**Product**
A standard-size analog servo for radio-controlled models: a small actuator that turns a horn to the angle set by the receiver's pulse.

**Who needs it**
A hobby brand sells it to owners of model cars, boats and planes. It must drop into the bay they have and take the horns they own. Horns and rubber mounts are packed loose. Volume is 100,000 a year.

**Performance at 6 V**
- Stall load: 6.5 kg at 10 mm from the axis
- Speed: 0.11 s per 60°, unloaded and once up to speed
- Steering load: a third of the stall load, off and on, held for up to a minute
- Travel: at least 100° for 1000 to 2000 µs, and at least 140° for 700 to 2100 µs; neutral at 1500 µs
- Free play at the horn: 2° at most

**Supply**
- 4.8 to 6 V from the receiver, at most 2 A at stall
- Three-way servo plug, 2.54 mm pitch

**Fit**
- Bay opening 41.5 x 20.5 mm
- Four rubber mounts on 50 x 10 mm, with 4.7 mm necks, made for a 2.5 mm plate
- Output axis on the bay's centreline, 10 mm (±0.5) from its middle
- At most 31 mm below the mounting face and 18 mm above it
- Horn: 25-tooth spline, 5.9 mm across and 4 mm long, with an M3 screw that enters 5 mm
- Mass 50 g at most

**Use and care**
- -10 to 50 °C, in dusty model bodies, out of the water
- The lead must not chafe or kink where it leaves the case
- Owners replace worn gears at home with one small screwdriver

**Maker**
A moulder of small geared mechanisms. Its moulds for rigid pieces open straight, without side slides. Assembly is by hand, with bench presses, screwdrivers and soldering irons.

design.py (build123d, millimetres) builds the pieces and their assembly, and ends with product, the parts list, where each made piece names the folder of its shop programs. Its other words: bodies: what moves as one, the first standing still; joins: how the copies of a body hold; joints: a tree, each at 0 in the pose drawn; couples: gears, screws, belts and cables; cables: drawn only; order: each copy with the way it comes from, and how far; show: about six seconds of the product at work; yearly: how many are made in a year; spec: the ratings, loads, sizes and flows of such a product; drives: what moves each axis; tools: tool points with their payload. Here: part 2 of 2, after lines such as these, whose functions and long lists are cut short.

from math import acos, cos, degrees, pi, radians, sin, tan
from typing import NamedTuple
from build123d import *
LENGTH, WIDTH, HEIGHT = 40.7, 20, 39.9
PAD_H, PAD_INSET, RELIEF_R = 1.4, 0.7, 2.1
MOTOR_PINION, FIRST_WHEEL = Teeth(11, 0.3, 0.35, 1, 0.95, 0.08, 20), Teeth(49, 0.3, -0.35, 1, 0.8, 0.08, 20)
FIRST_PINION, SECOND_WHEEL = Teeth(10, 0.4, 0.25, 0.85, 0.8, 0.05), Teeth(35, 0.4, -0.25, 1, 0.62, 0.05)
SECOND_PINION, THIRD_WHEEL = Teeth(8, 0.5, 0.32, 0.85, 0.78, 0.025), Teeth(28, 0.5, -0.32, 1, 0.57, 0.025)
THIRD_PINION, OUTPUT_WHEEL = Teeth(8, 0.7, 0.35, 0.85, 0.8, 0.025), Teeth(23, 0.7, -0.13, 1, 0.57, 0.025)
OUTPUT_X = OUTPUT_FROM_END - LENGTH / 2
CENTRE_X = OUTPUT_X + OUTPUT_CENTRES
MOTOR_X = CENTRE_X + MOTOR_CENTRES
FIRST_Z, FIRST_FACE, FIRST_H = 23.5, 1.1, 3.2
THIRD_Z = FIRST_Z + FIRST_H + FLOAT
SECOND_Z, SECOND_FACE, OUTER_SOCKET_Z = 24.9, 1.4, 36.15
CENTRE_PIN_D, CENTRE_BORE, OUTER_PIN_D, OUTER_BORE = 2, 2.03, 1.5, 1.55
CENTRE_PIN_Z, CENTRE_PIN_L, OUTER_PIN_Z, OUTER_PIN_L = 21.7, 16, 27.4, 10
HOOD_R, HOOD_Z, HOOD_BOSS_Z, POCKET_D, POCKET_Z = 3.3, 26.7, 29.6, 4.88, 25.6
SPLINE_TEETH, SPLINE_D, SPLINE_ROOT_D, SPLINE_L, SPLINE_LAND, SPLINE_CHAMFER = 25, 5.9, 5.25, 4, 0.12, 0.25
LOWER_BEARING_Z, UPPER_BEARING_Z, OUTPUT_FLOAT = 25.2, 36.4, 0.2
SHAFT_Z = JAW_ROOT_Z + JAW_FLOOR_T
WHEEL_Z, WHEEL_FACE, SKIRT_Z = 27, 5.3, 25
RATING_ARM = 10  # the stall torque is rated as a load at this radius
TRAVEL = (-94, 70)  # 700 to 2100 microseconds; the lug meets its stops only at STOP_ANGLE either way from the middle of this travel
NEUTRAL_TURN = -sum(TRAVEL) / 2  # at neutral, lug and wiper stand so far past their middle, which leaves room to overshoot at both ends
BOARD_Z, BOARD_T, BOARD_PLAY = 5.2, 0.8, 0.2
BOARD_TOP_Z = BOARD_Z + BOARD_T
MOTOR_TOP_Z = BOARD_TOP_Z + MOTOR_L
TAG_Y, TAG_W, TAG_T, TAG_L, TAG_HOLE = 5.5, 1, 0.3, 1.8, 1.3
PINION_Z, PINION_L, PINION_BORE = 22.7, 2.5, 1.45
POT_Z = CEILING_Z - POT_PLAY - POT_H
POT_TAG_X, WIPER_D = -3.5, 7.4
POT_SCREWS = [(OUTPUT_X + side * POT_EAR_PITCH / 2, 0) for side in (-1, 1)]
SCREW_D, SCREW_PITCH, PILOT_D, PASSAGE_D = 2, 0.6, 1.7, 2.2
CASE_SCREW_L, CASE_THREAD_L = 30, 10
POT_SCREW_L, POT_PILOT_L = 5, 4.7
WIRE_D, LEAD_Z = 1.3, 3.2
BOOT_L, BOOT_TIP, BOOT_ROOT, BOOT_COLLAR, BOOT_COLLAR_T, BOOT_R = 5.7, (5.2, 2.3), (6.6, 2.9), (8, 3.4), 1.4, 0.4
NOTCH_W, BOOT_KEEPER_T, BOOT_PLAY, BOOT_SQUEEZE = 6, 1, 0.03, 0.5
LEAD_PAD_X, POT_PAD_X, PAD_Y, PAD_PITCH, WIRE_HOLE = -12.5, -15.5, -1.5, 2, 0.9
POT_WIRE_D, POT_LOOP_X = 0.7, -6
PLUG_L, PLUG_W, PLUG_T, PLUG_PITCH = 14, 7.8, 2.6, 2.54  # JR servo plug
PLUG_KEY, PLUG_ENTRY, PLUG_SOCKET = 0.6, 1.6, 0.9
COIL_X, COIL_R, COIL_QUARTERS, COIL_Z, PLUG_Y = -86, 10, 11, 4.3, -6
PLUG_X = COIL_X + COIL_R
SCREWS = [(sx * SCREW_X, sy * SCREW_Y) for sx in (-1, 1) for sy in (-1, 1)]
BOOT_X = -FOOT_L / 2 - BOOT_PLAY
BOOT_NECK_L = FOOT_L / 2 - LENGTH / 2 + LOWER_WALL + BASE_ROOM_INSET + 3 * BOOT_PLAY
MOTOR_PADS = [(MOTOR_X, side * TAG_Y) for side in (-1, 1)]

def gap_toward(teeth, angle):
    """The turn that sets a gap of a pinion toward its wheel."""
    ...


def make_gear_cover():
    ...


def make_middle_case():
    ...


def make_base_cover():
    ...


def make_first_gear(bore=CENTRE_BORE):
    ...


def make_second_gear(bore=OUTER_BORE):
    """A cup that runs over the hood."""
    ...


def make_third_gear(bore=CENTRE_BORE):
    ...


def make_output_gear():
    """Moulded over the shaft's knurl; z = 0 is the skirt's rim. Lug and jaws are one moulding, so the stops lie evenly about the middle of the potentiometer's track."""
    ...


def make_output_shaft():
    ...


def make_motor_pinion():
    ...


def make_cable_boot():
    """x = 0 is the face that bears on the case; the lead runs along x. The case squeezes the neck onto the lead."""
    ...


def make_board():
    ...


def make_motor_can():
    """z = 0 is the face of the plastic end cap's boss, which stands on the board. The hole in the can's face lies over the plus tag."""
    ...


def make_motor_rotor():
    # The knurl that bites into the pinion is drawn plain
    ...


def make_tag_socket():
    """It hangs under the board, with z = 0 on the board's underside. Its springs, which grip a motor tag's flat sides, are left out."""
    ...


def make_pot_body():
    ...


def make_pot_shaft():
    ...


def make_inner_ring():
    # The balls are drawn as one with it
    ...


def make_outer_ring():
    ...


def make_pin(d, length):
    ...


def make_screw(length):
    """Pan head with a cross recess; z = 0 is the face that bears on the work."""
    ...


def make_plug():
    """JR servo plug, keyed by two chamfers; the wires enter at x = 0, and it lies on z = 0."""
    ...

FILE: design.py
if __name__ == "__main__":
    inner_ring, outer_ring = make_inner_ring(), make_outer_ring()
    case_screw, pot_screw = make_screw(CASE_SCREW_L), make_screw(POT_SCREW_L)
    tag_socket = make_tag_socket()
    assembly = Compound(children=[
        Location((0, 0, 0)) * make_middle_case(),  # Middle case-1
        Location((0, 0, 0)) * make_gear_cover(),  # Gear cover-1
        Location((0, 0, 0)) * make_base_cover(),  # Base cover-1
        *[Location((x, y, PAD_H), (180, 0, 0)) * case_screw for x, y in SCREWS],  # Case screw
        Location((BOOT_X, 0, LEAD_Z)) * make_cable_boot(),  # Cable boot-1
        Location((0, 0, BOARD_Z)) * make_board(),  # Board-1
        *[Location((x, y, BOARD_Z)) * tag_socket for x, y in MOTOR_PADS],  # Tag socket
        Location((MOTOR_X, 0, BOARD_TOP_Z)) * make_motor_can(),  # Motor can-1
        Location((MOTOR_X, 0, BOARD_TOP_Z)) * make_motor_rotor(),  # Motor rotor-1
        Location((MOTOR_X, 0, PINION_Z), (0, 0, gap_toward(MOTOR_PINION, 180))) * make_motor_pinion(),  # Motor pinion-1
        Location((CENTRE_X, 0, CENTRE_PIN_Z)) * make_pin(CENTRE_PIN_D, CENTRE_PIN_L),  # Centre pin-1
        Location((MOTOR_X, 0, OUTER_PIN_Z)) * make_pin(OUTER_PIN_D, OUTER_PIN_L),  # Outer pin-1
        Location((CENTRE_X, 0, FIRST_Z)) * make_first_gear(),  # First gear-1
        Location((MOTOR_X, 0, SECOND_Z)) * make_second_gear(),  # Second gear-1
        Location((CENTRE_X, 0, THIRD_Z)) * make_third_gear(),  # Third gear-1
        Location((OUTPUT_X, 0, SKIRT_Z), (0, 0, NEUTRAL_TURN)) * make_output_gear(),  # Output gear-1
        Location((OUTPUT_X, 0, SHAFT_Z), (0, 0, NEUTRAL_TURN)) * make_output_shaft(),  # Output shaft-1
        *[Location((OUTPUT_X, 0, z)) * inner_ring for z in (LOWER_BEARING_Z, UPPER_BEARING_Z)],  # Bearing inner ring
        *[Location((OUTPUT_X, 0, z)) * outer_ring for z in (LOWER_BEARING_Z, UPPER_BEARING_Z)],  # Bearing outer ring
        Location((OUTPUT_X, 0, POT_Z)) * make_pot_body(),  # Potentiometer body-1
        Location((OUTPUT_X, 0, POT_Z), (0, 0, NEUTRAL_TURN)) * make_pot_shaft(),  # Potentiometer shaft-1
        *[Location((x, y, POT_Z), (180, 0, 0)) * pot_screw for x, y in POT_SCREWS],  # Potentiometer screw
        Location((PLUG_X, PLUG_Y, 0), (0, 0, -90)) * make_plug(),  # Plug-1
    ])


def lead(side, finish):
    """One core of the flat lead, from its pad under the board to its contact in the plug."""
    y, drop = side * WIRE_D, COIL_Z - WIRE_D / 2
    way = [([LEAD_PAD_X, PAD_Y + side * PAD_PITCH, BOARD_Z], [-1, 0, -1]), ([BOOT_X + BOOT_NECK_L + BOOT_KEEPER_T, y, LEAD_Z], [-1, 0, 0]), ([BOOT_X - BOOT_L, y, LEAD_Z], [-1, 0, 0])]
    for k in range(COIL_QUARTERS + 1):
        a, r = k * pi / 2, COIL_R - y
        way.append(([COIL_X - r * sin(a), COIL_R - r * cos(a), COIL_Z - drop * k / COIL_QUARTERS], [-cos(a), sin(a), 0]))
    way.append(([PLUG_X - side * PLUG_PITCH, PLUG_Y - PLUG_ENTRY, PLUG_T / 2], [0, -1, 0]))
    return {"d": WIRE_D, "finish": finish, "through": [["case", at, heading] for at, heading in way]}


def pot_wire(side, finish):
    """From its tag to its pad, in a loop that lets the board out of the case."""
    tag_x, tag_z, y = OUTPUT_X + POT_TAG_X, POT_Z - TAG_L, PAD_Y + side * PAD_PITCH
    r = (tag_z - BOARD_TOP_Z) / 4
    way = [([tag_x, side * PAD_PITCH, tag_z], DOWN), ([tag_x + r, y - PAD_Y / 2, tag_z - r], [2, -1, 0]), ([POT_LOOP_X, y, tag_z - r], [1, 0, 0]),
           ([POT_LOOP_X + r, y, tag_z - 2 * r], DOWN), ([POT_LOOP_X, y, BOARD_TOP_Z + r], [-1, 0, 0]),
           ([POT_PAD_X + r, y, BOARD_TOP_Z + r], [-1, 0, 0]), ([POT_PAD_X, y, BOARD_TOP_Z], DOWN)]
    return {"d": POT_WIRE_D, "finish": finish, "through": [["case", at, heading] for at, heading in way]}


def hinge(name, x, z, **more):
    return {"name": name, "type": "hinge", "on": "case", "moves": name, "at": [x, 0, z], "axis": [0, 0, 1], **more}


def forming_thread(length, threaded):
    return [{"male": True, "d": SCREW_D, "pitch": -SCREW_PITCH, "from": [0, 0, threaded - length], "to": [0, 0, -length]}]


MOTOR = "brushed DC motor 17 x 15, neodymium magnet, 6 V, 3.0 ohm, 3.4 mN m/A, 16300 rpm at 0.07 A free, plastic end cap with 3 mm tags, 1.5 mm shaft with its end knurled to 1.6"
POT = "servo potentiometer 5 kOhm, 9.5 mm square with two ears, 220 degrees, running torque 2 mN m"
BEARING = "ball bearing MR106 6x10x2.5"
CASE = {"material": "PBT-GF30", "finish": "#26252b plastic"}
UP, DOWN = [0, 0, 1], [0, 0, -1]

product = {
    "name": "Standard-size analog servo",
    "yearly": 100000,
    "pieces": {
        "Middle case": {"folder": "middle_case", **CASE},
        "Gear cover": {"folder": "gear_cover", **CASE},
        "Base cover": {"folder": "base_cover", **CASE},
        "Cable boot": {"folder": "cable_boot", "material": "TPE", "finish": "black rubber"},
        "Board": {"folder": "board", "material": "FR4", "finish": "green plastic"},
        "Motor pinion": {"folder": "motor_pinion", "material": "brass C360", "finish": "brass"},
        "First gear": {"folder": "first_gear", "material": "PA6-GF30", "finish": "white plastic"},
        "Second gear": {"folder": "second_gear", "material": "PA6-GF30", "finish": "white plastic"},
        "Third gear": {"folder": "third_gear", "material": "PA6-GF30", "finish": "dark grey plastic"},
        "Output gear": {"folder": "output_gear", "material": "PA6-GF30", "finish": "dark grey plastic"},
        "Output shaft": {"folder": "output_shaft", "material": "alloy steel 42CrMo4", "finish": "blackened steel"},
        "Motor can": {"bought": MOTOR, "material": "steel", "finish": "zinc steel", "grams": 10.5},
        "Motor rotor": {"bought": MOTOR, "material": "steel", "finish": "copper", "grams": 3.8},
        "Tag socket": {"bought": "spring socket for a 1 x 0.3 mm tag, entered through the board, surface mount, 3 A", "material": "PBT-GF30", "finish": "black plastic", "grams": 0.05},
        "Potentiometer body": {"bought": POT, "material": "PBT-GF30", "finish": "black plastic", "grams": 0.9},
        "Potentiometer shaft": {"bought": POT, "material": "acetal (POM)", "finish": "grey plastic", "grams": 0.3},
        "Bearing inner ring": {"bought": BEARING, "material": "bearing steel 100Cr6", "finish": "steel", "grams": 0.25},
        "Bearing outer ring": {"bought": BEARING, "material": "bearing steel 100Cr6", "finish": "steel", "grams": 0.3},
        "Centre pin": {"bought": f"hardened dowel pin ISO 8734 {CENTRE_PIN_D}x{CENTRE_PIN_L}", "material": "bearing steel 100Cr6", "finish": "steel", "grams": 0.39},
        "Outer pin": {"bought": f"hardened dowel pin ISO 8734 {OUTER_PIN_D}x{OUTER_PIN_L}", "material": "bearing steel 100Cr6", "finish": "steel", "grams": 0.14},
        "Case screw": {"bought": f"thread-forming pan head screw {SCREW_D}x{CASE_SCREW_L}, cross recess", "material": "steel", "finish": "zinc steel", "grams": 0.7,
                       "threads": forming_thread(CASE_SCREW_L, CASE_THREAD_L)},
        "Potentiometer screw": {"bought": f"thread-forming pan head screw {SCREW_D}x{POT_SCREW_L}, cross recess", "material": "steel", "finish": "zinc steel", "grams": 0.2,
                                "threads": forming_thread(POT_SCREW_L, POT_SCREW_L)},
        "Plug": {"bought": "JR servo plug, 3 sockets at 2.54 mm, 6 V 3 A supply and signal", "material": "PA6", "finish": "black plastic", "grams": 0.5},
    },
    "bodies": {
        "case": ["Middle case-1"],
        "output": ["Output shaft-1", "Output gear-1", "Bearing outer ring-1", "Bearing inner ring-2", "Potentiometer shaft-1"],
        "third gear": ["Third gear-1"],
        "second gear": ["Second gear-1"],
        "first gear": ["First gear-1"],
        "rotor": ["Motor rotor-1", "Motor pinion-1"],
    },
    "joins": [
        ["Output gear-1", "Output shaft-1", "overmould"],
        ["Bearing outer ring-1", "Output gear-1", "press"],
        ["Centre pin-1", "Middle case-1", "press"],
        ["Outer pin-1", "Middle case-1", "press"],
        ["Bearing outer ring-2", "Gear cover-1", "press"],
        ["Potentiometer shaft-1", "Output gear-1", "clamp"],  # between the two springy jaws
        ["Motor pinion-1", "Motor rotor-1", "press"],
        ["Motor can-1", "Middle case-1", "glue"],  # a dab of silicone in the cradle, against rattle; it peels off for service
        ["Tag socket-1", "Board-1", "solder"],
        ["Tag socket-2", "Board-1", "solder"],  # the motor's tags only plug into the sockets, and pull out for service
    ],
    "joints": [
        hinge("output", OUTPUT_X, UPPER_BEARING_Z, range=list(TRAVEL)),
        hinge("third gear", CENTRE_X, THIRD_Z),
        hinge("second gear", MOTOR_X, HOOD_BOSS_Z),
        hinge("first gear", CENTRE_X, FIRST_Z),
        hinge("rotor", MOTOR_X, MOTOR_TOP_Z),
    ],
    "couples": [
        {"follows": "third gear", "drive": "output", "ratio": -OUTPUT_WHEEL.count / THIRD_PINION.count, "between": ["Third gear-1", "Output gear-1"]},
        {"follows": "second gear", "drive": "third gear", "ratio": -THIRD_WHEEL.count / SECOND_PINION.count, "between": ["Second gear-1", "Third gear-1"]},
        {"follows": "first gear", "drive": "second gear", "ratio": -SECOND_WHEEL.count / FIRST_PINION.count, "between": ["First gear-1", "Second gear-1"]},
        {"follows": "rotor", "drive": "first gear", "ratio": -FIRST_WHEEL.count / MOTOR_PINION.count, "between": ["Motor pinion-1", "First gear-1"]},
    ],
    # The winding's 3.0 ohm, bridge, lead and plug make 3.12 ohm, and the board caps the stall current at 1.8 A: (1.8 - 0.07) A x 3.4 mN m/A x 157 x 0.80 for teeth and pins gives 0.74 N m, and 0.68 N m remain at 50 degrees C.
    # Unloaded, the greased train draws 0.24 A: (6 - 0.24 x 3.12) V gives 14700 rpm, or 564 degrees a second.
    "drives": [{"joint": "output", "by": ["Motor can-1", "Motor rotor-1"], "rated": 0.21, "peak": 0.64, "speed": 545, "brake": False}],
    # 6.5 kg is the load at stall, and a third of it the working one, which comes and goes as a model is steered. It acts on a horn, which comes loose in the bag and is left out
    "tools": [{"on": "Output shaft-1", "at": [OUTPUT_X, -RATING_ARM, HEIGHT + SPLINE_L], "payload_kg": 6.5}],
    # Supply: one rail, 4.8 to 6 V from the receiver, 5 mA idle and 1.8 A at stall, by the lead's red and brown cores (0.25 mm2) to J1.
    # Command: a pulse of 700 to 2100 microseconds on the orange core, to the servo controller U1 (M51660L).
    # Motor: the H-bridge Q3 to Q6 (SiS415DNT and SiS454DN), through the motor's two tags, which stand in spring sockets at M1.
    # Limiter: it caps the motor's current at 1.8 A, and allows more than 0.7 A for only 2 s and more than 0.3 A for only 75 s, until the load goes.
    # Potentiometer: U1's 2.5 V, the trimmed foot and the wiper's return to U1, by three wires to RV1.
    # There is no brake, fan, fuse or stop button: the host stops the servo by taking away its pulses or its supply.
    "cables": [lead(-1, "orange plastic"), lead(0, "red plastic"), lead(1, "#3a322f plastic"),
               pot_wire(-1, "black plastic"), pot_wire(0, "yellow plastic"), pot_wire(1, "red plastic")],
    "order": [
        {"put": ["Middle case-1"]},
        {"put": ["Potentiometer body-1", "Potentiometer shaft-1"], "from": DOWN, "travel": 30},
        {"put": ["Potentiometer screw-1", "Potentiometer screw-2"], "from": DOWN, "travel": 22},
        {"group": "motor", "steps": [{"put": ["Motor can-1", "Motor rotor-1"]}, {"put": ["Motor pinion-1"], "from": UP, "travel": 5}]},
        # The can's hole goes over the peg, which lines the tags up with the board's holes
        {"put": ["@motor"], "from": DOWN, "travel": 25},
        # Board, boot and plug come as one harness, joined by the lead and already wired to the potentiometer; here they take two steps
        {"group": "board", "steps": [{"put": ["Board-1", "Plug-1"]}, {"put": ["Tag socket-1", "Tag socket-2"], "from": DOWN, "travel": 5}]},
        {"put": ["@board"], "from": DOWN, "travel": 5},
        {"put": ["Cable boot-1"], "from": DOWN, "travel": 5},
        {"put": ["Centre pin-1", "Outer pin-1"], "from": UP, "travel": 10},
        # Teeth and pins get silicone grease, which is no piece here
        {"put": ["First gear-1"], "from": UP, "travel": 16},
        {"put": ["Second gear-1"], "from": UP, "travel": 15},
        # The output gear is moulded onto its shaft, not pushed on
        {"group": "output", "steps": [{"put": ["Output shaft-1"]}, {"put": ["Output gear-1"], "from": DOWN, "travel": 8}, {"put": ["Bearing inner ring-1", "Bearing outer ring-1"], "from": DOWN, "travel": 5}]},
        # With the potentiometer at neutral, and the lug on the lead's side
        {"put": ["@output"], "from": UP, "travel": 15},
        {"put": ["Third gear-1"], "from": UP, "travel": 18},
        {"group": "cover", "steps": [{"put": ["Gear cover-1"]}, {"put": ["Bearing inner ring-2", "Bearing outer ring-2"], "from": DOWN, "travel": 15}]},
        {"put": ["@cover"], "from": UP, "travel": 20},
        # Before the base goes on, the trimmers under the board set neutral and travel
        {"put": ["Base cover-1"], "from": DOWN, "travel": 6},
        {"put": [f"Case screw-{k + 1}" for k in range(len(SCREWS))], "from": DOWN, "travel": 32},
    ],
    "show": [
        {"move": {"output": 60}, "seconds": 1},
        {"move": {"output": -60}, "seconds": 1.2},
        {"move": {"output": TRAVEL[1]}, "seconds": 1.3},
        {"move": {"output": TRAVEL[0]}, "seconds": 1.5},
        {"move": {"output": 0}, "seconds": 1},
    ],
    "spec": {"grams": 42, "volts": 6, "watts": 10.8, "mates": [["Output shaft-1", "M3"]], "loads": [{"joint": "output", "newton_metres": 0.64}]},
}
